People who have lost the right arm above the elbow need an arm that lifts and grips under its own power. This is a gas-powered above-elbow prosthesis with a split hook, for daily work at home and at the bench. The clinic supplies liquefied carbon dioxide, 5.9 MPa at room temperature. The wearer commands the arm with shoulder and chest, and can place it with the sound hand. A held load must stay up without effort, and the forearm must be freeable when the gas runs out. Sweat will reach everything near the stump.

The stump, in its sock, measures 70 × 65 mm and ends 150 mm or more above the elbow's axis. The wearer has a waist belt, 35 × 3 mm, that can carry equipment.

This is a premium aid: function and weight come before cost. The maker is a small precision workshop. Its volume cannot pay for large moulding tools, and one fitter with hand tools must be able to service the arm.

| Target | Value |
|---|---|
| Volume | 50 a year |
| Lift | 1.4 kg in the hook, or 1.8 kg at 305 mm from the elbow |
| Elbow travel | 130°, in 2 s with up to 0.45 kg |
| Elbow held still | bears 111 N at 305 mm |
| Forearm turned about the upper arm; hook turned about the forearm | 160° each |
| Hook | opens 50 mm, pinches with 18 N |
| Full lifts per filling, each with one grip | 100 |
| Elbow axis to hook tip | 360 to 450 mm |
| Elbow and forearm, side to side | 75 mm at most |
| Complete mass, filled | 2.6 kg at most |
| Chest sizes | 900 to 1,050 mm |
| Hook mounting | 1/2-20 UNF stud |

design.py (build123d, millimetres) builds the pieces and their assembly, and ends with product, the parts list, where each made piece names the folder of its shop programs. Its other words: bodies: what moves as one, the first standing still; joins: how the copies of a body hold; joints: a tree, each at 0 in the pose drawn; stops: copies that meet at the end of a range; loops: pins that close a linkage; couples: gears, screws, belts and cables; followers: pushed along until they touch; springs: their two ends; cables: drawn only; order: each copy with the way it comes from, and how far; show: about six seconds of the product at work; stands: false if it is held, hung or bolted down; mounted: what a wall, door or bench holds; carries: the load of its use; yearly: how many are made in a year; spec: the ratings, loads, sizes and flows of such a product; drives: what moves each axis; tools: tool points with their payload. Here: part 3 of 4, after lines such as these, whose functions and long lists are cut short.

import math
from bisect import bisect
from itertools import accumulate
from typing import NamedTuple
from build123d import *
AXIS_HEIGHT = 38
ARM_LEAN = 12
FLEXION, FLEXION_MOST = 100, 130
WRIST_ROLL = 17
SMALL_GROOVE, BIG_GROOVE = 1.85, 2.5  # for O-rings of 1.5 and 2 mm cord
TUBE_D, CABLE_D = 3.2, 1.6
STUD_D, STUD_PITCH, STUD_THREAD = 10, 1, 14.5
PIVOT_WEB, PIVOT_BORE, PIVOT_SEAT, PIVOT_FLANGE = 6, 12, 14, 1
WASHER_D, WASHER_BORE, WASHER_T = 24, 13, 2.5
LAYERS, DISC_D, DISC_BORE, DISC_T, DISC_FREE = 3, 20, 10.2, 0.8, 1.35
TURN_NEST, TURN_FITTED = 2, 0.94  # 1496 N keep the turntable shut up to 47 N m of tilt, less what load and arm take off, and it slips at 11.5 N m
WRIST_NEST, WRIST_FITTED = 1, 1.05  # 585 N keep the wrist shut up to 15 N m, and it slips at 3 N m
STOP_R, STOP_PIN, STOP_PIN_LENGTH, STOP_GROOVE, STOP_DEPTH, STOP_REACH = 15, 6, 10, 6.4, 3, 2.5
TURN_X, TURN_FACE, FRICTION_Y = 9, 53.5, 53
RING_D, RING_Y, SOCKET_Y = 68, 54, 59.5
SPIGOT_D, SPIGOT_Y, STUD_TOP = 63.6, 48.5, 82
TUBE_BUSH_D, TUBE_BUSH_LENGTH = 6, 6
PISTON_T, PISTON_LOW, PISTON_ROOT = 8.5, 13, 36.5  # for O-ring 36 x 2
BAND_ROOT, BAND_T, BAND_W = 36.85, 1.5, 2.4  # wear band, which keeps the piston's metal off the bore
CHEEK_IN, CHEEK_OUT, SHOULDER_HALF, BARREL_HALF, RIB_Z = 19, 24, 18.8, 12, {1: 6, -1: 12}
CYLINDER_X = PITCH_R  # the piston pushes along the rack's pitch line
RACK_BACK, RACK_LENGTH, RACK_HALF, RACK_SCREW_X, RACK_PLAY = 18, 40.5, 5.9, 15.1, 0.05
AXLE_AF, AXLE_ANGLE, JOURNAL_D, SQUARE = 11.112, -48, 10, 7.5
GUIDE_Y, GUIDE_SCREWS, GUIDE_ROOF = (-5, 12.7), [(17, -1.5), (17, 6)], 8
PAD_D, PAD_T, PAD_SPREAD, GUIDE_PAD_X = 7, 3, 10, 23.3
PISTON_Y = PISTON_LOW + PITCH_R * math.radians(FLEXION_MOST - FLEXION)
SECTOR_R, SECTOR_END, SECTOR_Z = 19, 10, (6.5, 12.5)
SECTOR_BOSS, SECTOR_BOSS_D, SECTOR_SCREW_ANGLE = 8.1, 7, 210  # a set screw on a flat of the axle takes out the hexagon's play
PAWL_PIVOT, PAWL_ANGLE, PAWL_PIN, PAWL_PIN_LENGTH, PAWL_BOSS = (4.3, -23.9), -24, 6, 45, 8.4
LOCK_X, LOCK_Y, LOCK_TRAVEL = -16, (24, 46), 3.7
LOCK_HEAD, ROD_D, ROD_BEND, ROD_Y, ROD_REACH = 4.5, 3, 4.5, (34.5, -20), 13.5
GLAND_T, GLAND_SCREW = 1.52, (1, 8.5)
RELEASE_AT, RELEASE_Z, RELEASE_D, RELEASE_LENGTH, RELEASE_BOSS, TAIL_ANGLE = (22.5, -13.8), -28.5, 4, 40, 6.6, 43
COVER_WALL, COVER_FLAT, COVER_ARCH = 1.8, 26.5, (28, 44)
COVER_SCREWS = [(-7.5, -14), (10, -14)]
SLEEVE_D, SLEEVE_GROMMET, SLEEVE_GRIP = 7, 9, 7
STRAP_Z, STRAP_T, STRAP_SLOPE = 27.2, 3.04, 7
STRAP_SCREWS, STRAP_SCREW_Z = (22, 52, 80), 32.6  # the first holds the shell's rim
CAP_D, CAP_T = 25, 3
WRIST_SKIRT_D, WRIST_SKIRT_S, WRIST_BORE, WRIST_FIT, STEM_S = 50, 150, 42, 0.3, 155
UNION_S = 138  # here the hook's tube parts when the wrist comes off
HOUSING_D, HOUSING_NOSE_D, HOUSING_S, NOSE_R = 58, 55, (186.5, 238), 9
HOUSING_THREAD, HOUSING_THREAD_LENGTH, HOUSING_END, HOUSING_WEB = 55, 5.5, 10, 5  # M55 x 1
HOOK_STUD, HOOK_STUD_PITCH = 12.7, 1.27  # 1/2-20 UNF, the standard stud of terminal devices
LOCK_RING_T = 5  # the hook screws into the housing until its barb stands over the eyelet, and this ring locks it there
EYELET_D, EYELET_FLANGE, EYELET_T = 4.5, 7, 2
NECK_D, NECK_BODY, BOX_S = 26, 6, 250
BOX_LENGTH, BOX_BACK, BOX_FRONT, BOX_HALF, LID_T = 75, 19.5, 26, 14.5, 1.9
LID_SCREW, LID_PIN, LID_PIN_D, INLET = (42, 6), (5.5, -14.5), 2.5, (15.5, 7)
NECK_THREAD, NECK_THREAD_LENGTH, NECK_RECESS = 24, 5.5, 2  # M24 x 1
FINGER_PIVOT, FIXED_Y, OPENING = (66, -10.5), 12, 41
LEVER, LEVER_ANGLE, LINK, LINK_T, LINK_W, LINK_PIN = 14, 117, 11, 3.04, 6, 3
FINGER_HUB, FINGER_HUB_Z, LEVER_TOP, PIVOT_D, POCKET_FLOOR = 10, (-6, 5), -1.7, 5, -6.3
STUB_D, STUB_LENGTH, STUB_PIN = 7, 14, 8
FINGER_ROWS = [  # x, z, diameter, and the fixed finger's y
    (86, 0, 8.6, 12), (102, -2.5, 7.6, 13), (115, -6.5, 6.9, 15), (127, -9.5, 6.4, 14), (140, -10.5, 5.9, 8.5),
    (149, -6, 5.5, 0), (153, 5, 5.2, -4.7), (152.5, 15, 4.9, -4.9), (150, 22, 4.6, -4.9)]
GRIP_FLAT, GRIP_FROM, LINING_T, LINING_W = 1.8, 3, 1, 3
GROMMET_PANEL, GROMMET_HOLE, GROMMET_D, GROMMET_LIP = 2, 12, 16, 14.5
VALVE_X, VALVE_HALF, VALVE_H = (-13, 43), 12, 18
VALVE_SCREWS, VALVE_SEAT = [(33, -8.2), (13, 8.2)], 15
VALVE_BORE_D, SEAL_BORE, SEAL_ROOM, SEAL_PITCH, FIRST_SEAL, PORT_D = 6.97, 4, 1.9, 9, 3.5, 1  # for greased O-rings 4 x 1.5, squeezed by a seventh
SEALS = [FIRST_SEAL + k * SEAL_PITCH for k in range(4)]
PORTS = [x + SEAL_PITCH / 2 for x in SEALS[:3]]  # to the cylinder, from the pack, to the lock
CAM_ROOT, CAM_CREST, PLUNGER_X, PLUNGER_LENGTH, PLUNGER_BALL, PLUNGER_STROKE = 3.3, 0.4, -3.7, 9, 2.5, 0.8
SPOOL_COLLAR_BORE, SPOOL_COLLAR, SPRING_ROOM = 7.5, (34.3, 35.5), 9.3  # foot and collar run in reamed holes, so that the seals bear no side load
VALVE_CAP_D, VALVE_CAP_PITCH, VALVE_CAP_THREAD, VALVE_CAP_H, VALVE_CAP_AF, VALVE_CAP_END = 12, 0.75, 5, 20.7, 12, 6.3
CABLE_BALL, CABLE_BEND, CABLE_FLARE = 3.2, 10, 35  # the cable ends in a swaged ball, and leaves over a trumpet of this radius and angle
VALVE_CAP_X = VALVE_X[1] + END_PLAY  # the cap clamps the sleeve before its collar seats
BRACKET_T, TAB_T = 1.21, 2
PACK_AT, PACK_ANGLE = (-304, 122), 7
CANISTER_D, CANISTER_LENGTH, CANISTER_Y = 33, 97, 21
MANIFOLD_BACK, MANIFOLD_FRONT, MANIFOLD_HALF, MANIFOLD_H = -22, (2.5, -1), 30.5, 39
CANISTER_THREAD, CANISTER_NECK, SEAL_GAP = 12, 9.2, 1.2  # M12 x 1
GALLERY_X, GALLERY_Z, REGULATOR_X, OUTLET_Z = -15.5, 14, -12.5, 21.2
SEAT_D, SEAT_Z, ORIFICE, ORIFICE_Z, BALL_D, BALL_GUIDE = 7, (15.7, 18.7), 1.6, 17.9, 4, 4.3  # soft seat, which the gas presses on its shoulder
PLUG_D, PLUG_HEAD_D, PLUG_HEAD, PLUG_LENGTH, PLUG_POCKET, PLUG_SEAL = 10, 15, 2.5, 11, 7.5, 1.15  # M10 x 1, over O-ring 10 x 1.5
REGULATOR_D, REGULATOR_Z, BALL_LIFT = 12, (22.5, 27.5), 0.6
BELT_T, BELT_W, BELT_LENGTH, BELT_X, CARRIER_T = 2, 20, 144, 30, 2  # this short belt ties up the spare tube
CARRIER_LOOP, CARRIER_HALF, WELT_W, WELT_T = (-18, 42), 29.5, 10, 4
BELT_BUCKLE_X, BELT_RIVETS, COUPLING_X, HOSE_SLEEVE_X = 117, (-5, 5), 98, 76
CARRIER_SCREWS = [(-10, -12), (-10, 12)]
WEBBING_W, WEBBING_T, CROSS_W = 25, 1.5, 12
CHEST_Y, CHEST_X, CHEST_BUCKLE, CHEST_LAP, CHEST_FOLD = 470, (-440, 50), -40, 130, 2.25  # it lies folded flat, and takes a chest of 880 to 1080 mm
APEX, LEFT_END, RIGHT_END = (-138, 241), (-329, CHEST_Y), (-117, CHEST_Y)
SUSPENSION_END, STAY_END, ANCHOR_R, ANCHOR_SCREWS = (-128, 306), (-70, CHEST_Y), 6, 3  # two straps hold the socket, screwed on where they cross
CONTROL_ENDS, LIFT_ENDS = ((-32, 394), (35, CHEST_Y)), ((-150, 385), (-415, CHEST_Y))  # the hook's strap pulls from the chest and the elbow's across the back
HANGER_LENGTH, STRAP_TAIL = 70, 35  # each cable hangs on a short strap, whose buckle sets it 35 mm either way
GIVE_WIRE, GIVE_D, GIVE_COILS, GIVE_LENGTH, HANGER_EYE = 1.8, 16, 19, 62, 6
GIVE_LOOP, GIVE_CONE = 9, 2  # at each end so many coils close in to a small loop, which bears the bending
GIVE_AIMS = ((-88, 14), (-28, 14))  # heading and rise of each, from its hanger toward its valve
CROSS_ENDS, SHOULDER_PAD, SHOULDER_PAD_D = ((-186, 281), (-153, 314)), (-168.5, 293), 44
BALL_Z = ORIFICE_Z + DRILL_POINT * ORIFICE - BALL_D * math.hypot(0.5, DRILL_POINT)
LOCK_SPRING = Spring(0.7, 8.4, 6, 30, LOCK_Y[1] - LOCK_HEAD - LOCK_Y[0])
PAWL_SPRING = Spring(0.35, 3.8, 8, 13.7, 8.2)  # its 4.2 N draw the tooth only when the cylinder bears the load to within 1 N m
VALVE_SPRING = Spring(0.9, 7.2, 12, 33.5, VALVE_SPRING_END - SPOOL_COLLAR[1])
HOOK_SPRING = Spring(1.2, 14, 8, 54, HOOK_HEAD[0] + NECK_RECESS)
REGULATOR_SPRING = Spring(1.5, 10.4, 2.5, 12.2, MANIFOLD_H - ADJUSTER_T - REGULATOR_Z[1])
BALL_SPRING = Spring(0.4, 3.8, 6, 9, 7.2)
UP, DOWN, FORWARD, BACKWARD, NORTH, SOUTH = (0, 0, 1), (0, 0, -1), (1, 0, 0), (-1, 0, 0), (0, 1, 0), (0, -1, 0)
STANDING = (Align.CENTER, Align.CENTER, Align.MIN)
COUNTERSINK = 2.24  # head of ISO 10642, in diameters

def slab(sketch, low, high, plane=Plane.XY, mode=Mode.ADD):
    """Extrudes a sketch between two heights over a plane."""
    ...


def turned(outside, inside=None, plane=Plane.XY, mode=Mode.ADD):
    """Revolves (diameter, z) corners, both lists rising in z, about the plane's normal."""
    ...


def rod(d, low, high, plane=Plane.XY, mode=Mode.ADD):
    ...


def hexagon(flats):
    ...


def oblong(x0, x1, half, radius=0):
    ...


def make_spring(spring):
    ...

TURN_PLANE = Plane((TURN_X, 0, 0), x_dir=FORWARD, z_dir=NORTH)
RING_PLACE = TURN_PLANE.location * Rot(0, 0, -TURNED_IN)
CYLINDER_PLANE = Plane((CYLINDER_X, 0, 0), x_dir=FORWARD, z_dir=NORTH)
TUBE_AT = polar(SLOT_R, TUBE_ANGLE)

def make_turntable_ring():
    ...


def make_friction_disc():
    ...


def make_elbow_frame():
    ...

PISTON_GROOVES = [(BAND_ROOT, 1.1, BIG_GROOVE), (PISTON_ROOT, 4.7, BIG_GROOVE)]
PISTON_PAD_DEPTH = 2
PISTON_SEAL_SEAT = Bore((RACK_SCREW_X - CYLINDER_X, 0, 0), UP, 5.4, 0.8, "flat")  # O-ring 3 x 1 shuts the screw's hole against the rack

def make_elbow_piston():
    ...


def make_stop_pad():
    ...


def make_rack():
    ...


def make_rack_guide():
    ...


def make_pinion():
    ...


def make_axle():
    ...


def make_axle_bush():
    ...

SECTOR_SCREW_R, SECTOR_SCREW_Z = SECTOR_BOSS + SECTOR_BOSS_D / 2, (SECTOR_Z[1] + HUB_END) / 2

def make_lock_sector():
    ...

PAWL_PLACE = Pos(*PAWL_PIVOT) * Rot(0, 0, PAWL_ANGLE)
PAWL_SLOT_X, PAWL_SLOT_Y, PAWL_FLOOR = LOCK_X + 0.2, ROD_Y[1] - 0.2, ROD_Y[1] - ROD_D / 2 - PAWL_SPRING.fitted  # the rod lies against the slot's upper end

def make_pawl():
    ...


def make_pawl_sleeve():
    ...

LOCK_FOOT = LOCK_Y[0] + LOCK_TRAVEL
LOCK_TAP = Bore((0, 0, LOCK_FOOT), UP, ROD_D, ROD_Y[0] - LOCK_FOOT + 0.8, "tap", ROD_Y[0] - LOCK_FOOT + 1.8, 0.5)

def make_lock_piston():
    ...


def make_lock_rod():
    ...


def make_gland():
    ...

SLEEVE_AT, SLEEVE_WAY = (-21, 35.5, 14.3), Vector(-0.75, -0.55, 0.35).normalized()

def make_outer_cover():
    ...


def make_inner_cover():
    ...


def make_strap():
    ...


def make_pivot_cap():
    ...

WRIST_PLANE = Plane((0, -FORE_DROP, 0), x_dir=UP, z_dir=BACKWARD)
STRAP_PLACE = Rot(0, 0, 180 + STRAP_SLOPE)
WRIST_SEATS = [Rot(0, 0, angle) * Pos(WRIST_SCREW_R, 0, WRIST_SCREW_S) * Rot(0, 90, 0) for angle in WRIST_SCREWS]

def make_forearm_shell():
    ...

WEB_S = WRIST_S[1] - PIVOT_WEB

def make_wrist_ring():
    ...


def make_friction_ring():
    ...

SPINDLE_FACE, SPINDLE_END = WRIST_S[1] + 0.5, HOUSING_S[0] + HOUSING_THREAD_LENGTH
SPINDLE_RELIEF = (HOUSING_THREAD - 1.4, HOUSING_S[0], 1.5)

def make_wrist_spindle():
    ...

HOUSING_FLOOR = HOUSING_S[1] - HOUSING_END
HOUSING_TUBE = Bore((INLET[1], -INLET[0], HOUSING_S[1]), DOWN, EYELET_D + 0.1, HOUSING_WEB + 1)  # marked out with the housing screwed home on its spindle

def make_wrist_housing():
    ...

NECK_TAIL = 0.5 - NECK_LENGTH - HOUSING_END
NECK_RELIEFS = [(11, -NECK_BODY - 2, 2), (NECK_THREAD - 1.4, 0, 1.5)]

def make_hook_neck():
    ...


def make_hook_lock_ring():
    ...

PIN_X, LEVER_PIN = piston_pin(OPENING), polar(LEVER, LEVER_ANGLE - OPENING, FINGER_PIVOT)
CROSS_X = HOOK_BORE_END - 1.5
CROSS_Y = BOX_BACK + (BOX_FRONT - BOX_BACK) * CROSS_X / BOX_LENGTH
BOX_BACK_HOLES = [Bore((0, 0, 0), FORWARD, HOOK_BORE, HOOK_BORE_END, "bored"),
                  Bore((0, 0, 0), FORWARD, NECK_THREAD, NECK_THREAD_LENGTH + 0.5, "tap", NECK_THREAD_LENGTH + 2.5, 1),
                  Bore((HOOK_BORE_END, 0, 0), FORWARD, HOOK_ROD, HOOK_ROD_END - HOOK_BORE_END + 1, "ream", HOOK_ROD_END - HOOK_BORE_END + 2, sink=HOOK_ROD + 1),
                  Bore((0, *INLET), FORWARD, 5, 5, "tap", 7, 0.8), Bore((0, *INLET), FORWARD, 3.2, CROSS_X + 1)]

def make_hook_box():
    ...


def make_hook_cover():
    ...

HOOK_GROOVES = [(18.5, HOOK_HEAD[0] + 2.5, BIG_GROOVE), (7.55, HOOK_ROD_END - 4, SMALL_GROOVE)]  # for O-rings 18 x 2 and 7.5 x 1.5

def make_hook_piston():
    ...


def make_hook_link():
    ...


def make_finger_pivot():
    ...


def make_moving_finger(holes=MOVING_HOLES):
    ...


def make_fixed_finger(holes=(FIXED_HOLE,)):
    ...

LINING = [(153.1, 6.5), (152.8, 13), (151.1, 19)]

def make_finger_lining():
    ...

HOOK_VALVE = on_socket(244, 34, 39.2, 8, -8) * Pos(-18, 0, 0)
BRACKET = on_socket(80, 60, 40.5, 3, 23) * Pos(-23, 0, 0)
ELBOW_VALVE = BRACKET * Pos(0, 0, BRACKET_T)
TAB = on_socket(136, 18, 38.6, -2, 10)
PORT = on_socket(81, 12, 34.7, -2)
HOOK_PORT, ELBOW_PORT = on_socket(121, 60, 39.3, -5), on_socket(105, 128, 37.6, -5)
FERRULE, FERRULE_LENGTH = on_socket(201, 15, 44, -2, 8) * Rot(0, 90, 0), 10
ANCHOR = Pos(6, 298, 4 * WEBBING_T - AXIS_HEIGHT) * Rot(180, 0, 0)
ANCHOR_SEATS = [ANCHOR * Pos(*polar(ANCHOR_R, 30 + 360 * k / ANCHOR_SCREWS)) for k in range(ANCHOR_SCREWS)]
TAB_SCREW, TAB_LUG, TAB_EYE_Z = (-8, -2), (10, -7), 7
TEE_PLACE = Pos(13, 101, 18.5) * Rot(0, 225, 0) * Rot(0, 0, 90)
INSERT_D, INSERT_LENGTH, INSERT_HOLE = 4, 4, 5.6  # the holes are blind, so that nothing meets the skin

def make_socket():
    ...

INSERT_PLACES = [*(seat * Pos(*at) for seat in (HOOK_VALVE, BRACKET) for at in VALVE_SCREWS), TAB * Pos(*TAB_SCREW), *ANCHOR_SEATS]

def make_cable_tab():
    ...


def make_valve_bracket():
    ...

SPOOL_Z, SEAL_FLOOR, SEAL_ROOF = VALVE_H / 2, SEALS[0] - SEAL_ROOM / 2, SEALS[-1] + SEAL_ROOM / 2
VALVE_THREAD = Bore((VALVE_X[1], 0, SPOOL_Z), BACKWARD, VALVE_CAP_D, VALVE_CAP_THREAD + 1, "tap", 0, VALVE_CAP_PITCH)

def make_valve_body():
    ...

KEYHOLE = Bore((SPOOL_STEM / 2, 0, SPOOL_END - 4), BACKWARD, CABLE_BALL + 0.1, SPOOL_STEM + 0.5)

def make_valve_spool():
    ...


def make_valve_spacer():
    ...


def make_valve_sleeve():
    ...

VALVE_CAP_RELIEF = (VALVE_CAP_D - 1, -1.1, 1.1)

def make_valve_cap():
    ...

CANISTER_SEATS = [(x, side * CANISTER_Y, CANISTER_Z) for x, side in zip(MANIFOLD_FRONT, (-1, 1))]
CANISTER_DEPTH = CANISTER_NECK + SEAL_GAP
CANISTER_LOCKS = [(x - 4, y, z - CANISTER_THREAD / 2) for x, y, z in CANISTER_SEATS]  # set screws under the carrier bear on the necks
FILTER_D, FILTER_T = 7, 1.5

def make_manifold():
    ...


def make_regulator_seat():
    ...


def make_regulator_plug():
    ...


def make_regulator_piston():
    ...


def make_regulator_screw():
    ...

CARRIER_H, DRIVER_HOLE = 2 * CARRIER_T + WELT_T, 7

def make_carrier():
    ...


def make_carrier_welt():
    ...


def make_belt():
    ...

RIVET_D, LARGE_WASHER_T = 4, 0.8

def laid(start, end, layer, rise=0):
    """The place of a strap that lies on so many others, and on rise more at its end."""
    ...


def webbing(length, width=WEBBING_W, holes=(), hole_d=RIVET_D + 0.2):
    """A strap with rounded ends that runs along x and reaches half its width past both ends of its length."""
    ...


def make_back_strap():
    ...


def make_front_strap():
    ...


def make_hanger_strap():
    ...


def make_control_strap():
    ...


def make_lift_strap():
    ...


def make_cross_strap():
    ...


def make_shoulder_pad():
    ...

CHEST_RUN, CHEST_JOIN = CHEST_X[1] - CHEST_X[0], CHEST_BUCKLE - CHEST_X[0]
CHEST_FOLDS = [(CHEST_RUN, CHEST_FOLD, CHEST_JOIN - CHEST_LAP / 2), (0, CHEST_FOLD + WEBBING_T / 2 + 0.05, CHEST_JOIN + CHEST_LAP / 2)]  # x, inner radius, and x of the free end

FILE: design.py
def make_chest_strap():
    with BuildPart() as strap:
        with BuildSketch(Plane.XZ):
            Rectangle(CHEST_RUN, WEBBING_T, align=Align.MIN)
            for x, radius, end in CHEST_FOLDS:
                add(Pos(x, WEBBING_T + radius) * fold(radius, end > x))
                with Locations((min(x, end), WEBBING_T + 2 * radius)):
                    Rectangle(abs(end - x), WEBBING_T, align=Align.MIN)
        extrude(amount=WEBBING_W / 2, both=True)
    return strap.part


def fold(radius, left, thickness=WEBBING_T):
    """Half a ring, where webbing or leather is laid back on itself."""
    with BuildSketch() as sketch:
        Circle(radius + thickness)
        Circle(radius, mode=Mode.SUBTRACT)
        split(bisect_by=Plane.YZ, keep=Keep.BOTTOM if left else Keep.TOP)
    return sketch.sketch


ARM = Pos(0, 0, AXIS_HEIGHT) * Rot(0, 0, ARM_LEAN)
ANCHOR_AT = tuple((ARM * ANCHOR).position)[:2]


def anchored(end):
    """A strap from the socket, with holes for the screws there."""
    holes = [tuple((laid(ANCHOR_AT, end, 0).inverse() * ARM * seat).position)[:2] for seat in ANCHOR_SEATS]
    return webbing(math.dist(ANCHOR_AT, end), holes=holes, hole_d=3.4)


def make_suspension_strap():
    return anchored(SUSPENSION_END)


def make_stay_strap():
    return anchored(STAY_END)


# Bought parts


def make_countersunk_screw(d, length):
    with BuildPart() as screw:
        turned([(0.8 * d, -length), (d, 0.1 * d - length), (d, -0.62 * d), (COUNTERSINK * d, 0)])
        slab(hexagon(0.5 * d + 0.5), -0.4 * d, 0, mode=Mode.SUBTRACT)
    return screw.part


def make_button_screw(d, length):
    with BuildPart() as screw:
        turned([(0.8 * d, -length), (d, 0.1 * d - length), (d, 0), (1.9 * d, 0), (1.9 * d, 0.1 * d), (1.4 * d, 0.55 * d, 0.6 * d), (0.8 * d, 0.55 * d)])
        slab(hexagon(0.5 * d + 0.5), 0.2 * d, d, mode=Mode.SUBTRACT)
    return screw.part


def make_cap_screw(length):
    with BuildPart() as screw:
        turned([(2.3, -length), (3, 0.35 - length), (3, 0), (5.5, 0), (5.5, 2.7), (5, 3)])
        slab(hexagon(2.5), 1.4, 3, mode=Mode.SUBTRACT)
    return screw.part


def make_hexagon_screw(length):
    with BuildPart() as screw:
        slab(hexagon(7), 0, 2.8)
        turned([(8.2, 0), (8.2, 2.4), (6.8, 2.8)], mode=Mode.INTERSECT)
        turned([(3.2, -length), (4, 0.4 - length), (4, 0)])
    return screw.part


def make_tipped_screw():
    with BuildPart() as screw:
        turned([(1.9, 0), (1.9, 0.9), (3.2, 0.9), (4, 1.3), (4, 10)])
        slab(hexagon(2), 7.5, 10, mode=Mode.SUBTRACT)
    return screw.part


def make_set_screw(d, length):
    with BuildPart() as screw:
        turned([(0.8 * d, -length), (d, 0.1 * d - length), (d, 0)])
        slab(hexagon(d / 2), -0.4 * length, 0, mode=Mode.SUBTRACT)
    return screw.part


def make_dowel(d, length):
    with BuildPart() as dowel:
        turned([(0.8 * d, 0), (d, 0.1 * d), (d, length - 0.1 * d), (0.8 * d, length)])
    return dowel.part


def make_o_ring(bore, cord):
    with BuildPart() as ring:
        Torus((bore + cord) / 2, cord / 2)
    return ring.part


def make_ring(d, bore, height):
    with BuildPart() as ring:
        turned([(d, 0), (d, height)], [(bore, 0), (bore, height)])
    return ring.part


def make_disc_spring():
    with BuildPart() as disc:
        with BuildSketch(Plane.XZ):
            Polygon((DISC_D / 2, 0), (DISC_D / 2, DISC_T), (DISC_BORE / 2, DISC_FREE), (DISC_BORE / 2, DISC_FREE - DISC_T), align=None)
            fillet(vertices(), 0.1)
        revolve(axis=Axis.Z)
    return disc.part


def make_wear_band():
    with BuildPart() as band:
        turned([(BAND_ROOT + 2 * BAND_T, 0), (BAND_ROOT + 2 * BAND_T, BAND_W)], [(BAND_ROOT, 0), (BAND_ROOT, BAND_W)])
        slab(oblong(-BAND_ROOT, 0, 0.75), 0, BAND_W, mode=Mode.SUBTRACT)
    return band.part


def make_lock_nut():
    with BuildPart() as nut:
        slab(hexagon(16), 0, 11.4)
        turned([(16, 0), (18.6, 1), (18.6, 7.4), (16, 8.4), (15, 8.4), (15, 10.3), (12.8, 11.4)], [(STUD_D, 0), (STUD_D, 11.4)], mode=Mode.INTERSECT)
    return nut.part


def make_bush(bore, seat, length, flange_d, flange_t):
    with BuildPart() as bush:
        foot = flange_t - length
        turned([(seat - 0.6, foot), (seat, foot + 0.4), (seat, 0), (flange_d, 0), (flange_d, flange_t)],
               [(bore + 0.8, foot), (bore, foot + 0.4), (bore, flange_t - 0.4), (bore + 0.8, flange_t)])
    return bush.part


def make_tube_bush():
    with BuildPart() as bush:
        turned([(TUBE_BUSH_D - 0.6, -TUBE_BUSH_LENGTH), (TUBE_BUSH_D, 0.4 - TUBE_BUSH_LENGTH), (TUBE_BUSH_D, 0)], [(4, -TUBE_BUSH_LENGTH), (4, 0)])
    return bush.part


def make_insert():
    with BuildPart() as insert:
        turned([(INSERT_D, -INSERT_LENGTH), (INSERT_D, 0)], [(3, -INSERT_LENGTH), (3, 0)])
    return insert.part


def make_rivet():
    with BuildPart() as rivet:
        grip = 2 * WEBBING_T
        turned([(6, -grip - 0.5), (7, -grip), (RIVET_D, -grip), (RIVET_D, 0), (8, 0), (8, 0.5)], [(3, -grip - 0.5), (3, 0.5)])
    return rivet.part


def make_hanger_eyelet():
    with BuildPart() as eyelet:
        turned([(10, -0.4), (11, 0), (HANGER_EYE + 0.5, 0), (HANGER_EYE + 0.5, WEBBING_T), (11, WEBBING_T), (10, WEBBING_T + 0.4)], [(HANGER_EYE, -0.4), (HANGER_EYE, WEBBING_T + 0.4)])
    return eyelet.part


def make_over_travel_spring():
    """Along x, from the middle of one loop's wire to the middle of the other's. Its hooks are pinched shut after fitting, so that a slack cable cannot shed it."""
    radius, coils = GIVE_LOOP / 2, (GIVE_LENGTH - (GIVE_COILS + 1) * GIVE_WIRE) / 2
    end = [(GIVE_LOOP + GIVE_WIRE, coils), (GIVE_D, coils + GIVE_CONE * GIVE_WIRE)]
    body = [*end, *((d, GIVE_LENGTH - x) for d, x in reversed(end))]
    with BuildPart() as spring:
        with BuildLine(Plane.XZ) as loop:
            arc = CenterArc((radius, 0), radius, 90, 180)
            Line(arc @ 0, (coils, radius))
            Line(arc @ 1, (coils, -radius))
        with BuildSketch(Plane.YZ.offset(coils)):
            with Locations((0, radius)):
                Circle(GIVE_WIRE / 2 - 0.02)
        sweep(path=loop.line)
        mirror(about=Plane.YZ.offset(GIVE_LENGTH / 2))
        turned(body, [(d - 2 * GIVE_WIRE, x) for d, x in body], Plane.YZ)
    return spring.part


def make_cable_ball():
    with BuildPart() as ball:
        Sphere(CABLE_BALL / 2)
        Cylinder(CABLE_D / 2, CABLE_BALL, mode=Mode.SUBTRACT)
    return ball.part


def make_plunger_body():
    with BuildPart() as body:
        turned([(3.4, -PLUNGER_LENGTH), (4, 0.3 - PLUNGER_LENGTH), (4, -0.3), (3.4, 0)])
        turned([(PLUNGER_BALL + 0.1, -5.5), (PLUNGER_BALL + 0.1, -0.15), (PLUNGER_BALL - 0.04, -0.15), (PLUNGER_BALL - 0.04, 0)], mode=Mode.SUBTRACT)
        slab(oblong(-3, 3, 0.3), -PLUNGER_LENGTH, 0.7 - PLUNGER_LENGTH, mode=Mode.SUBTRACT)
    return body.part


def make_plunger_ball():
    with BuildPart() as ball:
        with Locations((0, 0, PLUNGER_STROKE - PLUNGER_BALL / 2)):
            Sphere(PLUNGER_BALL / 2)
    return ball.part


EYE_BARREL, EYE_BARREL_D = (4.2, 13), 3.2

def make_cable_eye():
    with BuildPart() as eye:
        turned([(10, 0), (10, WEBBING_T)], [(RIVET_D + 0.2, 0), (RIVET_D + 0.2, WEBBING_T)])
        barrel = Plane((0, 0, EYE_BARREL_D / 2 + 0.1), z_dir=SOUTH)
        rod(EYE_BARREL_D, *EYE_BARREL, barrel)
        rod(CABLE_D, EYE_BARREL[0] + 1.5, EYE_BARREL[1], barrel, Mode.SUBTRACT)
    return eye.part


def make_eyelet():
    with BuildPart() as eyelet:
        turned([(EYELET_D - 0.4, -5), (EYELET_D, -4.7), (EYELET_D, 0), (EYELET_FLANGE, 0), (EYELET_FLANGE, EYELET_T, 1), (TUBE_D + 1.2, EYELET_T)],
               [(TUBE_D + 0.3, -5), (TUBE_D + 0.3, EYELET_T - 0.5)])
    return eyelet.part


BUCKLE_LENGTH, BUCKLE_WALL, BUCKLE_GAP = 26, 0.8, 2 * WEBBING_T - 0.2


def make_buckle():
    half = WEBBING_W / 2 + 0.05
    with BuildPart() as buckle:
        slab(oblong(-BUCKLE_LENGTH / 2, BUCKLE_LENGTH / 2, half + BUCKLE_WALL, 0.5), -BUCKLE_WALL, BUCKLE_GAP + 2)
        slab(oblong(-BUCKLE_LENGTH, BUCKLE_LENGTH, half), 0, BUCKLE_GAP + 2, mode=Mode.SUBTRACT)
        slab(oblong(-BUCKLE_LENGTH / 2 + 1, BUCKLE_LENGTH / 2 - 3, half), BUCKLE_GAP, BUCKLE_GAP + 1.2)  # the cam's lever, shut
    return buckle.part


def make_belt_buckle():
    with BuildPart() as buckle:
        with BuildSketch():
            add(oblong(-5, 18, BELT_W / 2 + 2.5, 2.5))
            with Locations(*[(0, y) for y in BELT_RIVETS]):
                Circle(RIVET_D / 2 + 0.1, mode=Mode.SUBTRACT)
            with Locations((7.5, 0), (13.5, 0)):
                RectangleRounded(4, BELT_W + 1, 1, mode=Mode.SUBTRACT)
        extrude(amount=2 * WEBBING_T - BELT_T)
    return buckle.part


def make_grommet(bore):
    with BuildPart() as grommet:
        low = -GROMMET_PANEL
        turned([(GROMMET_LIP, low - 2, 0.9), (GROMMET_LIP, low), (GROMMET_HOLE, low), (GROMMET_HOLE, 0), (GROMMET_D, 0), (GROMMET_D, 2, 0.9)], [(bore, low - 2, 0.9), (bore, 2, 0.9)])
    return grommet.part


def make_ferrule():
    with BuildPart() as ferrule:
        turned([(3.6, 0), (4.6, 0.5), (4.6, FERRULE_LENGTH - 0.5), (3.6, FERRULE_LENGTH)], [(CABLE_D, 0), (CABLE_D, FERRULE_LENGTH)])
    return ferrule.part


BARB_THREAD, BARB_HEX, BARB_TIP, BARB_BORE = 3.5, 2.5, 7.5, 1.4


def make_barb(height=BARB_HEX, flats=6.35, inlet=BARB_BORE, orifice=0):
    with BuildPart() as barb:
        slab(hexagon(flats), 0, height)
        tip = height + BARB_TIP - BARB_HEX
        turned([(4.2, -BARB_THREAD), (5, 0.4 - BARB_THREAD), (5, height), (2.1, height), (2.1, tip - 2.5), (2.7, tip - 2.5), (2, tip)])
        turned([(inlet, -BARB_THREAD), (inlet, height - 2), (BARB_BORE, height - 1), (BARB_BORE, tip)], mode=Mode.SUBTRACT)
        if orifice:
            turned([(BARB_BORE, 0), (BARB_BORE, 0.5)], [(orifice, 0), (orifice, 0.5)])
    return barb.part


RELIEF_LENGTH, RELIEF_AF, RELIEF_SEAT, HOOK_ORIFICE, ELBOW_ORIFICE = 12, 8, 2.5, 0.15, 0.3
NIPPLE, UNION_HALF, COUPLING_LENGTH = 5, 3, 16


def nipple(plane):
    turned([(2.1, 0), (2.1, NIPPLE - 2.5), (2.7, NIPPLE - 2.5), (2, NIPPLE)], plane=plane)


def make_union(d):
    """A body with a barb at each end."""
    with BuildPart() as union:
        rod(d, -UNION_HALF, UNION_HALF)
        for side in (1, -1):
            nipple(Plane((0, 0, side * UNION_HALF), z_dir=(0, 0, side)))
        rod(BARB_BORE, -UNION_HALF - NIPPLE, UNION_HALF + NIPPLE, mode=Mode.SUBTRACT)
    return union.part


def make_coupling():
    """Socket and plug, joined."""
    with BuildPart() as coupling:
        turned([(6, 0), (6, 4), (7.4, 4), (8, 4.3), (8, 12.7), (7.4, 13), (5.5, 13), (5.5, COUPLING_LENGTH)])
        nipple(Plane((0, 0, 0), z_dir=DOWN))
        nipple(Plane.XY.offset(COUPLING_LENGTH))
        rod(BARB_BORE, -NIPPLE, COUPLING_LENGTH + NIPPLE, mode=Mode.SUBTRACT)
    return coupling.part


def make_port_plug():
    with BuildPart() as plug:
        slab(hexagon(7), 0, 2)
        turned([(4.2, -BARB_THREAD), (5, 0.4 - BARB_THREAD), (5, 0)])
    return plug.part


FILL_REACH, FILL_TOP, COPPER_D, COPPER_T = 7.5, 13, 7.5, 1


def make_burst_disc():
    with BuildPart() as plug:
        slab(hexagon(8), COPPER_T, COPPER_T + 2)
        turned([(4.2, -BARB_THREAD), (5, 0.4 - BARB_THREAD), (5, COPPER_T)])
    return plug.part


def make_fill_valve():
    with BuildPart() as valve:
        turned([(4.2, -BARB_THREAD), (5, 0.4 - BARB_THREAD), (5, COPPER_T), (8, COPPER_T), (8, FILL_REACH)], plane=Plane.XZ)
        upright = Plane((0, -FILL_REACH, 0))
        turned([(10, -6), (11, -5.5), (11, FILL_TOP - 6)], plane=upright)
        slab(hexagon(13), FILL_TOP - 6, FILL_TOP, upright)
        turned([(8, FILL_TOP - 3), (8, FILL_TOP)], [(3, FILL_TOP - 3), (3, FILL_TOP)], upright, Mode.SUBTRACT)
    return valve.part


def make_canister():
    with BuildPart() as canister:
        turned([(10.8, -CANISTER_NECK), (10.8, -8), (CANISTER_THREAD, -7.4), (CANISTER_THREAD, 0), (16, 0), (16, 1.5), (CANISTER_D, 10, 12), (CANISTER_D, CANISTER_LENGTH, 12), (0, CANISTER_LENGTH)],
               [(4, -CANISTER_NECK), (4, 2.5), (12, 2.5), (CANISTER_D - 4, 11.2, 10), (CANISTER_D - 4, CANISTER_LENGTH - 2, 10), (0, CANISTER_LENGTH - 2)])
    return canister.part


def make_filter():
    with BuildPart() as disc:
        Cylinder(FILTER_D / 2, FILTER_T, align=STANDING)
    return disc.part


def make_ball():
    with BuildPart() as ball:
        Sphere(BALL_D / 2)
    return ball.part


TEE_ARM = 8


def make_tee():
    with BuildPart() as tee:
        Box(5, 5, 5)
        for way in (FORWARD, BACKWARD, NORTH):
            turned([(2.1, 0), (2.1, TEE_ARM - 2.5), (2.7, TEE_ARM - 2.5), (2, TEE_ARM)], plane=Plane((0, 0, 0), z_dir=way))
        for way in (FORWARD, BACKWARD, NORTH):
            rod(BARB_BORE if way == NORTH else 1.3, -0.3, TEE_ARM, Plane((0, 0, 0), z_dir=way), Mode.SUBTRACT)
    return tee.part


# Where the pieces stand

TURN = ARM * TURN_PLANE.location
PISTON_AT = ARM * CYLINDER_PLANE.location * Pos(0, 0, PISTON_Y)
LOCK = ARM * Pos(LOCK_X, 0, 0) * Rot(-90, 0, 0)
AXLE_AT = ARM * Rot(0, 0, AXLE_ANGLE)
SECTOR_SCREW = AXLE_AT * Rot(0, 0, SECTOR_SCREW_ANGLE) * Pos(AXLE_AF / 2, 0, SECTOR_SCREW_Z) * Rot(0, 90, 0)
PAWL_SEAT = ARM * Pos(PAWL_SLOT_X, PAWL_FLOOR, sum(SECTOR_Z) / 2) * Rot(-90, 0, 0)
FORE = ARM * Rot(0, 0, 90 - FLEXION)
WRIST = FORE * WRIST_PLANE.location
ROLLED = WRIST * Rot(0, 0, WRIST_ROLL)
NOSE = ROLLED * Pos(0, 0, BOX_S)
HOOK = NOSE * Plane((0, 0, 0), x_dir=UP, z_dir=FORWARD).location
FINGER = HOOK * Pos(*FINGER_PIVOT) * Rot(0, 0, -OPENING)
PACK = Pos(*PACK_AT, BELT_T + CARRIER_H) * Rot(0, 0, PACK_ANGLE)
REGULATOR = PACK * Pos(REGULATOR_X, 0, 0)
BELT = PACK * Pos(BELT_X, 10, -CARRIER_H - BELT_T) * Rot(0, 0, 79) * Pos(-BELT_LENGTH / 2, 0, 0)
FLIP = Rot(180, 0, 0)
SIDES = (Location(), FLIP)
PIVOTS = (TURN * Pos(0, 0, RING_Y + PIVOT_WEB), WRIST * Pos(0, 0, WEB_S) * FLIP)  # backs of the webs
STACKS = [(place * Pos(0, 0, PIVOT_FLANGE + WASHER_T), nest, fitted + (nest - 1) * DISC_T)
          for place, nest, fitted in zip(PIVOTS, (TURN_NEST, WRIST_NEST), (TURN_FITTED, WRIST_FITTED))]
DISC_PLACES = [foot * Pos(0, 0, k * pitch + n * DISC_T + k % 2 * DISC_FREE) * SIDES[k % 2] for foot, nest, pitch in STACKS for k in range(LAYERS) for n in range(nest)]
VALVES = (ARM * HOOK_VALVE, ARM * ELBOW_VALVE)
SPOOLS = [valve * Pos(0, 0, SPOOL_Z) * Rot(0, 90, 0) for valve in VALVES]
PLUNGERS = [valve * Pos(PLUNGER_X, side * (CAM_ROOT / 2 + PLUNGER_STROKE), SPOOL_Z) * Rot(90 * side, 0, 0) for valve in VALVES for side in (1, -1)]
HOOK_OUT, HOOK_IN, HOOK_SPARE, ELBOW_OUT, ELBOW_IN, LOCK_OUT = (valve * Pos(x, -VALVE_HALF, SPOOL_Z) * Rot(90, 0, 0) for valve in VALVES for x in PORTS)
CYLINDER_BARB, LOCK_BARB, HOOK_BARB = TURN * Pos(0, 0, STUD_TOP), LOCK * Pos(0, 0, TURN_FACE) * Rot(0, 0, 30), HOOK * Pos(0, *INLET) * Rot(0, -90, 0)
CANISTERS = [PACK * Pos(*at) * Rot(0, 90, 0) for at in CANISTER_SEATS]
OUTLET, HOSE_SLEEVE, COUPLING = (PACK * Pos(x, 0, OUTLET_Z) * Rot(0, 90, 0) for x in (MANIFOLD_FRONT[0], HOSE_SLEEVE_X, COUPLING_X))
GALLERY_ENDS = [PACK * Pos(GALLERY_X, side * MANIFOLD_HALF, GALLERY_Z) * Rot(-90 * side, 0, 0) for side in (-1, 1)]
TEE = ARM * TEE_PLACE
SLEEVE_SEAT, UNION = ARM * Plane(SLEEVE_AT, z_dir=SLEEVE_WAY).location, WRIST * Pos(0, 0, UNION_S)
BACK = laid(APEX, LEFT_END, 0, 1)
ON_BACK = BACK * laid(APEX, LEFT_END, 0).inverse()
PULLS = [laid(*ends, 3) for ends in (CONTROL_ENDS, LIFT_ENDS)]
GIVES = [Pos(place.position) * Rot(0, 0, heading) * Pos(HANGER_EYE / 2 - GIVE_WIRE, 0, 1.5 * WEBBING_T) * Rot(0, -rise, 0) for place, (heading, rise) in zip(PULLS, GIVE_AIMS)]
EYES = [place * Pos(GIVE_LENGTH + (RIVET_D - GIVE_WIRE) / 2, 0, -WEBBING_T / 2) * Rot(0, 0, 90) for place in GIVES]
BUCKLES = [*(place * Pos((STRAP_TAIL + HANGER_LENGTH) / 2, 0, 0) for place in PULLS), Pos(CHEST_BUCKLE, CHEST_Y, 3 * WEBBING_T + 2 * CHEST_FOLD)]


def at(place, x=0, y=0, z=0):
    return list((place * Pos(x, y, z)).position)


def way(place, direction=UP):
    return list((place * Pos(*direction)).position - place.position)


def side_of(side, x, y, z):
    """A seat that looks outward along the elbow's axis."""
    return Pos(x, y, side * z) * SIDES[side < 0]


if __name__ == "__main__":
    screw_8, screw_5, screw_10 = (make_countersunk_screw(3, length) for length in (8, 5, 10))
    barb, valve_cap, pad, tipped_screw = make_barb(), make_valve_cap(), make_stop_pad(), make_tipped_screw()
    strap, cap, lining, button = make_strap(), make_pivot_cap(), make_finger_lining(), make_button_screw(3, 6)
    pivot_bush, axle_bush = make_bush(PIVOT_BORE, PIVOT_SEAT, PIVOT_WEB + PIVOT_FLANGE, 20, PIVOT_FLANGE), make_axle_bush()
    washer, disc, nut, stop_pin = make_ring(WASHER_D, WASHER_BORE, WASHER_T), make_disc_spring(), make_lock_nut(), make_dowel(STOP_PIN, STOP_PIN_LENGTH)
    valve_body, spool, valve_spring, valve_screw = make_valve_body(), make_valve_spool(), make_spring(VALVE_SPRING), make_cap_screw(20)
    spool_seal, spacer, valve_sleeve, plunger, plunger_ball = make_o_ring(SEAL_BORE, 1.5), make_valve_spacer(), make_valve_sleeve(), make_plunger_body(), make_plunger_ball()
    cable_ball, give, hanger_eyelet = make_cable_ball(), make_over_travel_spring(), make_hanger_eyelet()
    insert, canister, seal, filter_disc = make_insert(), make_canister(), make_o_ring(8, 1.5), make_filter()
    cap_screw, wrist_screw, link_pin, grommet = make_countersunk_screw(4, 10), make_countersunk_screw(4, 8), make_dowel(LINK_PIN, 8), make_grommet(8)
    eye, rivet, hanger, buckle = make_cable_eye(), make_rivet(), make_hanger_strap(), make_buckle()
    strap_washer, anchor_screw, copper_ring = make_ring(9, 3.2, LARGE_WASHER_T), make_button_screw(3, 8), make_ring(COPPER_D, 5.2, COPPER_T)
    assembly = Compound(children=[
        ARM * make_socket(),  # Socket-1
        *[ARM * place * insert for place in INSERT_PLACES],  # Insert
        ARM * PORT * make_grommet(TUBE_D),  # Supply grommet-1
        *[ARM * place * grommet for place in (HOOK_PORT, ELBOW_PORT)],  # Grommet
        ARM * FERRULE * make_ferrule(),  # Cable ferrule-1
        TEE * make_tee(),  # Tee-1
        ARM * TAB * make_cable_tab(),  # Cable tab-1
        ARM * TAB * Pos(*TAB_SCREW, TAB_T) * button,  # Button screw, thread lock-1
        *[ARM * seat * Pos(0, 0, 2 * WEBBING_T) * strap_washer for seat in ANCHOR_SEATS],  # Strap washer
        *[ARM * seat * Pos(0, 0, 2 * WEBBING_T + LARGE_WASHER_T) * anchor_screw for seat in ANCHOR_SEATS],  # Anchor screw, thread lock
        ARM * BRACKET * make_valve_bracket(),  # Valve bracket-1
        *[valve * valve_body for valve in VALVES],  # Valve body
        *[valve * Pos(x, y, VALVE_SEAT) * valve_screw for valve in VALVES for x, y in VALVE_SCREWS],  # Valve screw, thread lock
        *[place * spool for place in SPOOLS],  # Valve spool
        *[place * Pos(0, 0, z) * spool_seal for place in SPOOLS for z in SEALS],  # Spool seal
        *[place * Pos(0, 0, z) * spacer for place in SPOOLS for z in PORTS],  # Valve spacer
        *[place * valve_sleeve for place in SPOOLS],  # Valve sleeve
        *[place * Pos(0, 0, KEYHOLE.at[2] + 0.05) * cable_ball for place in SPOOLS],  # Cable ball
        *[place * Pos(0, 0, SPOOL_COLLAR[1]) * valve_spring for place in SPOOLS],  # Valve spring
        *[place * Pos(0, 0, VALVE_CAP_X) * valve_cap for place in SPOOLS],  # Valve cap
        *[place * plunger for place in PLUNGERS],  # Ball plunger body, thread lock
        *[place * plunger_ball for place in PLUNGERS],  # Ball plunger ball
        HOOK_OUT * make_barb(orifice=HOOK_ORIFICE),  # Hook restrictor-1
        ELBOW_OUT * make_barb(orifice=ELBOW_ORIFICE),  # Elbow restrictor-1
        *[place * barb for place in (HOOK_IN, ELBOW_IN, LOCK_OUT, CYLINDER_BARB, LOCK_BARB, HOOK_BARB)],  # Barb
        HOOK_SPARE * make_port_plug(),  # Port plug-1
        ARM * RING_PLACE * make_turntable_ring(),  # Turntable ring-1
        TURN * Pos(0, 0, FRICTION_Y) * make_friction_disc(),  # Friction disc-1
        *[place * pivot_bush for place in PIVOTS],  # Pivot bush
        *[place * Pos(0, 0, PIVOT_FLANGE) * washer for place in PIVOTS],  # Washer
        *[place * disc for place in DISC_PLACES],  # Disc spring
        *[foot * Pos(0, 0, LAYERS * pitch) * nut for foot, _, pitch in STACKS],  # Lock nut
        ARM * RING_PLACE * Pos(STOP_R, 0, TURN_FACE - STOP_REACH) * stop_pin,  # Stop pin-1
        WRIST * Pos(STOP_R, 0, SPINDLE_FACE + STOP_REACH - STOP_PIN_LENGTH) * stop_pin,  # Stop pin-2
        ARM * make_elbow_frame(),  # Elbow frame-1
        TURN * Pos(*TUBE_AT, TURN_FACE) * make_tube_bush(),  # Tube bush-1
        PISTON_AT * make_elbow_piston(),  # Elbow piston-1
        PISTON_AT * Pos(0, 0, PISTON_GROOVES[0][1] + (BIG_GROOVE - BAND_W) / 2) * make_wear_band(),  # Wear band-1
        PISTON_AT * Pos(0, 0, PISTON_GROOVES[1][1] + BIG_GROOVE / 2) * make_o_ring(36, 2),  # Piston seal-1
        *[PISTON_AT * Pos(0, y, PISTON_T - PISTON_PAD_DEPTH) * pad for y in (-PAD_SPREAD, PAD_SPREAD)],  # Extension pad
        TURN * Pos(GUIDE_PAD_X - TURN_X, 0, PISTON_LOW - PAD_T) * pad,  # Flexion pad-1
        PISTON_AT * Pos(RACK_SCREW_X - CYLINDER_X, 0, PISTON_SEAL_SEAT.depth / 2) * make_o_ring(3, 1),  # Rack seal-1
        ARM * Pos(0, PISTON_Y, 0) * make_rack(),  # Rack-1
        PISTON_AT * Pos(RACK_SCREW_X - CYLINDER_X, 0, PISTON_T) * make_countersunk_screw(3, 16),  # Rack screw, thread lock-1
        ARM * make_rack_guide(),  # Rack guide-1
        *[ARM * side_of(side, x, y, CHEEK_OUT) * screw_10 for side in (1, -1) for x, y in GUIDE_SCREWS],  # Guide screw, thread lock
        AXLE_AT * make_pinion(),  # Pinion-1
        AXLE_AT * make_lock_sector(),  # Lock sector-1
        AXLE_AT * make_axle(),  # Axle-1
        SECTOR_SCREW * Pos(0, 0, 6) * make_set_screw(4, 6),  # Sector screw, thread lock-1
        *[ARM * side_of(side, 0, 0, CHEEK_OUT) * axle_bush for side in (1, -1)],  # Axle bush
        ARM * make_pawl(),  # Pawl-1
        PAWL_SEAT * make_spring(PAWL_SPRING),  # Pawl spring-1
        ARM * Pos(*RELEASE_AT, RELEASE_Z) * make_dowel(RELEASE_D, RELEASE_LENGTH),  # Release pin-1
        ARM * PAWL_PLACE * make_pawl_sleeve(),  # Pawl sleeve-1
        ARM * PAWL_PLACE * Pos(0, 0, -PAWL_PIN_LENGTH / 2) * make_dowel(PAWL_PIN, PAWL_PIN_LENGTH),  # Pawl pin-1
        LOCK * make_lock_piston(),  # Lock piston-1
        LOCK * Pos(0, 0, LOCK_Y[1] - LOCK_HEAD / 2) * make_o_ring(6, 1.5),  # Lock seal-1
        LOCK * Pos(0, 0, LOCK_Y[0]) * make_spring(LOCK_SPRING),  # Lock spring-1
        LOCK * Pos(0, 0, LOCK_Y[0] - GLAND_T) * make_gland(),  # Gland-1
        LOCK * Pos(*GLAND_SCREW, LOCK_Y[0] - GLAND_T) * FLIP * button,  # Button screw, thread lock-2
        ARM * Pos(LOCK_X, 0, 0) * make_lock_rod(),  # Lock rod-1
        ARM * make_outer_cover(),  # Outer elbow cover-1
        SLEEVE_SEAT * Pos(0, 0, -SLEEVE_GRIP / 2) * make_ring(SLEEVE_GROMMET, SLEEVE_D, SLEEVE_GRIP),  # Sleeve bush-1
        ARM * make_inner_cover(),  # Inner elbow cover-1
        *[ARM * side_of(side, x, y, COVER_FLAT) * screw_8 for side in (1, -1) for x, y in COVER_SCREWS],  # Cover screw, thread lock
        *[FORE * STRAP_PLACE * side_of(side, 0, 0, STRAP_Z) * strap for side in (1, -1)],  # Forearm strap
        *[FORE * side_of(side, 0, 0, STRAP_Z + STRAP_T) * cap for side in (1, -1)],  # Pivot cap
        *[FORE * side_of(side, 0, 0, STRAP_Z + STRAP_T + CAP_T) * cap_screw for side in (1, -1)],  # Axle screw, thread lock
        FORE * make_forearm_shell(),  # Forearm shell-1
        *[FORE * STRAP_PLACE * side_of(side, x, 0, STRAP_SCREW_Z) * screw_5 for side in (1, -1) for x in STRAP_SCREWS],  # Strap screw, thread lock
        WRIST * make_wrist_ring(),  # Wrist ring-1
        *[WRIST * seat * wrist_screw for seat in WRIST_SEATS],  # Wrist screw, thread lock
        UNION * make_union(5),  # Tube union-1
        WRIST * make_friction_ring(),  # Wrist friction ring-1
        WRIST * make_wrist_spindle(),  # Wrist spindle-1
        ROLLED * make_wrist_housing(),  # Wrist housing-1
        ROLLED * Pos(*HOUSING_TUBE.at) * make_eyelet(),  # Eyelet-1
        ROLLED * Pos(0, 0, HOUSING_S[1]) * make_hook_lock_ring(),  # Hook lock ring-1
        NOSE * make_hook_neck(),  # Hook neck-1
        HOOK * make_hook_box(),  # Hook box-1
        HOOK * Pos(CROSS_X, CROSS_Y - 0.2, INLET[1]) * Rot(-90, 0, 0) * make_set_screw(3, 3),  # Passage plug, thread lock-1
        NOSE * make_hook_piston(),  # Hook piston-1
        NOSE * Pos(0, 0, HOOK_GROOVES[0][1] + BIG_GROOVE / 2) * make_o_ring(18, 2),  # Hook piston seal-1
        NOSE * Pos(0, 0, HOOK_GROOVES[1][1] + SMALL_GROOVE / 2) * make_o_ring(7.5, 1.5),  # Hook rod seal-1
        NOSE * Pos(0, 0, -NECK_RECESS) * make_spring(HOOK_SPRING),  # Hook spring-1
        HOOK * Pos(PIN_X, 0, -LINK_T / 2) * Rot(0, 0, math.degrees(math.asin(LEVER_PIN[1] / LINK))) * make_hook_link(),  # Hook link-1
        HOOK * Pos(PIN_X, 0, -4) * link_pin,  # Link pin-1
        HOOK * Pos(*LEVER_PIN, FINGER_HUB_Z[0]) * link_pin,  # Link pin-2
        FINGER * make_moving_finger(),  # Moving finger-1
        HOOK * Pos(*FINGER_PIVOT) * make_finger_pivot(),  # Finger pivot-1
        HOOK * Pos(BOX_LENGTH, FIXED_Y, 0) * make_fixed_finger(),  # Fixed finger-1
        HOOK * Pos(BOX_LENGTH - STUB_PIN, FIXED_Y, BOX_HALF - 20.3) * make_dowel(3, 20),  # Cross pin-1
        FINGER * Pos(LINING[0][0] - FINGER_PIVOT[0], GRIP_FLAT + LINING_T, 0) * Rot(90, 0, 0) * lining,  # Finger lining-1
        HOOK * Pos(LINING[0][0], FINGER_ROWS[-1][3] - GRIP_FLAT, 0) * Rot(90, 0, 0) * lining,  # Finger lining-2
        HOOK * Pos(0, 0, BOX_HALF) * make_hook_cover(),  # Hook cover-1
        HOOK * Pos(*LID_PIN, BOX_HALF - 4) * make_dowel(LID_PIN_D, 6),  # Cover pin-1
        HOOK * Pos(*LID_SCREW, BOX_HALF + LID_T) * make_hexagon_screw(8),  # Hook cover screw, thread lock-1
        PACK * make_manifold(),  # Manifold-1
        *[place * canister for place in CANISTERS],  # Canister
        *[PACK * Pos(*at) * FLIP * tipped_screw for at in CANISTER_LOCKS],  # Canister screw, thread lock
        *[place * Pos(0, 0, -CANISTER_NECK - SEAL_GAP / 2) * seal for place in CANISTERS],  # Canister seal
        *[place * Pos(0, 0, -CANISTER_DEPTH - FILTER_T) * filter_disc for place in CANISTERS],  # Filter
        PACK * Pos(GALLERY_X, -MANIFOLD_HALF, GALLERY_Z) * make_fill_valve(),  # Fill valve-1
        GALLERY_ENDS[1] * make_burst_disc(),  # Burst disc-1
        *[place * copper_ring for place in GALLERY_ENDS],  # Sealing ring
        OUTLET * make_barb(RELIEF_LENGTH, RELIEF_AF, RELIEF_SEAT),  # Relief valve-1
        HOSE_SLEEVE * make_ring(4.4, TUBE_D, 11),  # Hose ferrule-1
        COUPLING * make_coupling(),  # Coupling-1
        REGULATOR * make_regulator_seat(),  # Regulator seat-1
        REGULATOR * Pos(0, 0, BALL_Z) * make_ball(),  # Regulator ball-1
        REGULATOR * Pos(0, 0, PLUG_POCKET) * make_spring(BALL_SPRING),  # Ball spring-1
        REGULATOR * make_regulator_plug(),  # Regulator plug-1
        REGULATOR * Pos(0, 0, PLUG_HEAD + PLUG_SEAL / 2) * make_o_ring(PLUG_D, 1.5),  # Plug seal-1
        REGULATOR * make_regulator_piston(),  # Regulator piston-1
        REGULATOR * Pos(0, 0, sum(REGULATOR_Z) / 2) * make_o_ring(9, 1.5),  # Regulator seal-1
        REGULATOR * Pos(0, 0, REGULATOR_Z[1]) * make_spring(REGULATOR_SPRING),  # Regulator spring-1
        REGULATOR * Pos(0, 0, MANIFOLD_H) * make_regulator_screw(),  # Regulator screw-1
        PACK * Pos(0, 0, -CARRIER_H) * make_carrier(),  # Carrier-1
        PACK * Pos(CARRIER_LOOP[1], 0, CARRIER_T - CARRIER_H) * make_carrier_welt(),  # Carrier welt-1

        PACK * Pos(*CARRIER_SCREWS[0], -CARRIER_T) * FLIP * button,  # Button screw, thread lock-3
        PACK * Pos(*CARRIER_SCREWS[1], -CARRIER_T) * FLIP * button,  # Button screw, thread lock-4
        BELT * make_belt(),  # Belt-1
        BELT * Pos(BELT_BUCKLE_X, 0, BELT_T) * make_belt_buckle(),  # Belt buckle-1
        BACK * make_back_strap(),  # Back strap-1
        laid(APEX, RIGHT_END, 1) * make_front_strap(),  # Front strap-1
        Pos(CHEST_X[0], CHEST_Y, 2 * WEBBING_T) * make_chest_strap(),  # Chest strap-1
        PULLS[0] * Pos(STRAP_TAIL, 0, 0) * make_control_strap(),  # Control strap-1
        PULLS[1] * Pos(STRAP_TAIL, 0, 0) * make_lift_strap(),  # Lift strap-1
        *[place * Pos(0, 0, WEBBING_T) * hanger for place in PULLS],  # Hanger strap
        *[place * buckle for place in BUCKLES],  # Buckle
        *[place * Pos(0, 0, WEBBING_T) * hanger_eyelet for place in PULLS],  # Hanger eyelet
        *[place * give for place in GIVES],  # Over-travel spring
        *[place * eye for place in EYES],  # Cable eye
        laid(ANCHOR_AT, SUSPENSION_END, 2) * make_suspension_strap(),  # Suspension strap-1
        laid(ANCHOR_AT, STAY_END, 3) * make_stay_strap(),  # Stay strap-1
        ON_BACK * laid(*CROSS_ENDS, 2) * make_cross_strap(),  # Cross strap-1
        ON_BACK * Pos(*SHOULDER_PAD, WEBBING_T) * make_shoulder_pad(),  # Shoulder pad-1
        *[place * Pos(0, 0, WEBBING_T) * rivet for place in (Pos(*APEX, WEBBING_T), *(BELT * Pos(BELT_BUCKLE_X, y, WEBBING_T) for y in BELT_RIVETS))],  # Harness rivet
    ])


def made(folder, material, finish, **more):
    return {"folder": folder, "material": material, "finish": finish, **more}


def thread(male, d, pitch, start, end):
    """A thread between two heights on z, or between two points."""
    return {"male": male, "d": d, "pitch": pitch, **{key: list(p) if isinstance(p, tuple) else [0, 0, p] for key, p in (("from", start), ("to", end))}}


def tapped(bore):
    return thread(False, bore.d, bore.pitch, bore.at, tuple(Vector(bore.at) + Vector(bore.along) * bore.depth))


def copies(name, *numbers):
    return [f"{name}-{n}" for n in numbers or (1,)]


def ones(*names):
    return [f"{name}-1" for name in names]


def put(names, place=None, direction=UP, travel=40):
    names = [names if names[0] == "@" or names[-1].isdigit() else f"{names}-1"] if isinstance(names, str) else names
    return {"put": names, "from": way(place, direction), "travel": travel} if place else {"put": names}


def group(name, *steps):
    return {"group": name, "steps": list(steps)}


ALU, HARD_ALU, STEEL, STAINLESS, BRASS = "aluminium 6061-T6", "aluminium 7075-T6", "alloy steel 42CrMo4", "stainless steel 304", "brass C360"
CASE_STEEL, HARD_STAINLESS = "case-hardening steel 16MnCr5", "stainless steel 420"
BRIGHT, DARK, WHITE = "aluminium", "#2e2c2b plastic", "#efede8 fabric"
M5_STUB = [thread(True, 5, 0.8, 0, -BARB_THREAD)]
PLUNGER = "ball plunger M4 x 9, slot, steel, 4 to 9 N"
PRESSURE = 0.7  # MPa behind the regulator
ELBOW_FORCE, HOOK_FORCE = 790, 190  # N, less the friction of seals and guide
HOLDING = 111  # N at 305 mm from the locked elbow
PAYLOAD = 1.4  # kg in the hook, which is 1.8 kg at 305 mm from the elbow

PIECES = {
    "Socket": made("socket", "PA12", "#b9b6b0 plastic"),
    "Cable tab": made("cable_tab", "PA12", "white plastic"),
    "Valve bracket": made("valve_bracket", STAINLESS, "stainless steel"),
    "Valve body": made("valve_body", ALU, BRIGHT, threads=[tapped(VALVE_THREAD)]),
    "Valve spool": made("valve_spool", HARD_STAINLESS, "stainless steel"),
    "Valve spacer": made("valve_spacer", BRASS, "brass"),
    "Valve sleeve": made("valve_sleeve", BRASS, "brass"),
    "Valve spring": made("valve_spring", "spring steel", "steel"),
    "Valve cap": made("valve_cap", "stainless steel 303", "stainless steel", threads=[thread(True, VALVE_CAP_D, VALVE_CAP_PITCH, -VALVE_CAP_THREAD, VALVE_CAP_RELIEF[1])]),
    "Gland": made("gland", "brass C260", "brass"),
    "Turntable ring": made("turntable_ring", HARD_ALU, BRIGHT),
    "Friction disc": made("friction_disc", "phenolic laminate", "#3a2e28 plastic"),
    "Elbow frame": made("elbow_frame", HARD_ALU, BRIGHT),
    "Elbow piston": made("elbow_piston", ALU, BRIGHT),
    "Extension pad": made("stop_pad", "rubber NBR", "black rubber"),
    "Flexion pad": made("stop_pad", "rubber NBR", "black rubber"),
    "Rack": made("rack", STEEL, "steel"),
    "Rack guide": made("rack_guide", HARD_ALU, "dark grey aluminium"),
    "Pinion": made("pinion", STEEL, "steel"),
    "Lock sector": made("lock_sector", CASE_STEEL, "steel"),
    "Axle": made("axle", STEEL, "steel"),
    "Axle bush": made("axle_bush", "phosphor bronze", "bronze"),
    "Pawl": made("pawl", CASE_STEEL, "steel"),
    "Pawl spring": made("pawl_spring", "spring steel", "steel"),
    "Pawl sleeve": made("pawl_sleeve", "acetal (POM)", "white plastic"),
    "Lock piston": made("lock_piston", BRASS, "brass", threads=[tapped(LOCK_TAP)]),
    "Lock spring": made("lock_spring", "spring steel", "steel"),
    "Lock rod": made("lock_rod", STAINLESS, "stainless steel", threads=[thread(True, ROD_D, 0.5, (0, ROD_Y[0], 0), (0, LOCK_FOOT - 1, 0))]),
    "Outer elbow cover": made("outer_cover", "PA12", DARK),
    "Inner elbow cover": made("inner_cover", "PA12", DARK),
    "Forearm strap": made("strap", HARD_STAINLESS, "stainless steel"),
    "Pivot cap": made("pivot_cap", "stainless steel 303", "stainless steel"),
    "Forearm shell": made("forearm_shell", "PA12", DARK),
    "Wrist ring": made("wrist_ring", ALU, BRIGHT),
    "Wrist friction ring": made("friction_ring", "acetal (POM)", "black plastic"),
    "Wrist spindle": made("wrist_spindle", HARD_ALU, BRIGHT, threads=[thread(True, HOUSING_THREAD, 1, HOUSING_S[0] + SPINDLE_RELIEF[2], SPINDLE_END),
                                                                       thread(True, STUD_D, STUD_PITCH, STEM_S, STEM_S + STUD_THREAD)]),
    "Wrist housing": made("wrist_housing", ALU, BRIGHT, threads=[thread(False, HOUSING_THREAD, 1, HOUSING_S[0], SPINDLE_END + 0.5),
                                                                 thread(False, HOOK_STUD, HOOK_STUD_PITCH, HOUSING_FLOOR, HOUSING_S[1])]),
    "Hook lock ring": made("hook_lock_ring", ALU, BRIGHT, threads=[thread(False, HOOK_STUD, HOOK_STUD_PITCH, 0, LOCK_RING_T)]),
    "Hook neck": made("hook_neck", HARD_ALU, BRIGHT, threads=[thread(True, HOOK_STUD, HOOK_STUD_PITCH, NECK_TAIL, NECK_RELIEFS[0][1]),
                                                              thread(True, NECK_THREAD, 1, NECK_RELIEFS[1][2], NECK_THREAD_LENGTH)]),
    "Hook box": made("hook_box", ALU, BRIGHT, threads=[tapped(BOX_BACK_HOLES[1])]),
    "Hook piston": made("hook_piston", HARD_ALU, BRIGHT),
    "Hook spring": made("hook_spring", "spring steel", "steel"),
    "Hook link": made("hook_link", STAINLESS, "stainless steel"),
    "Moving finger": made("moving_finger", STAINLESS, "stainless steel"),
    "Fixed finger": made("fixed_finger", HARD_STAINLESS, "stainless steel"),
    "Finger pivot": made("finger_pivot", STEEL, "blackened steel"),
    "Finger lining": made("finger_lining", "rubber NBR", "dark grey rubber"),
    "Hook cover": made("hook_cover", "aluminium 5052-H32", BRIGHT),
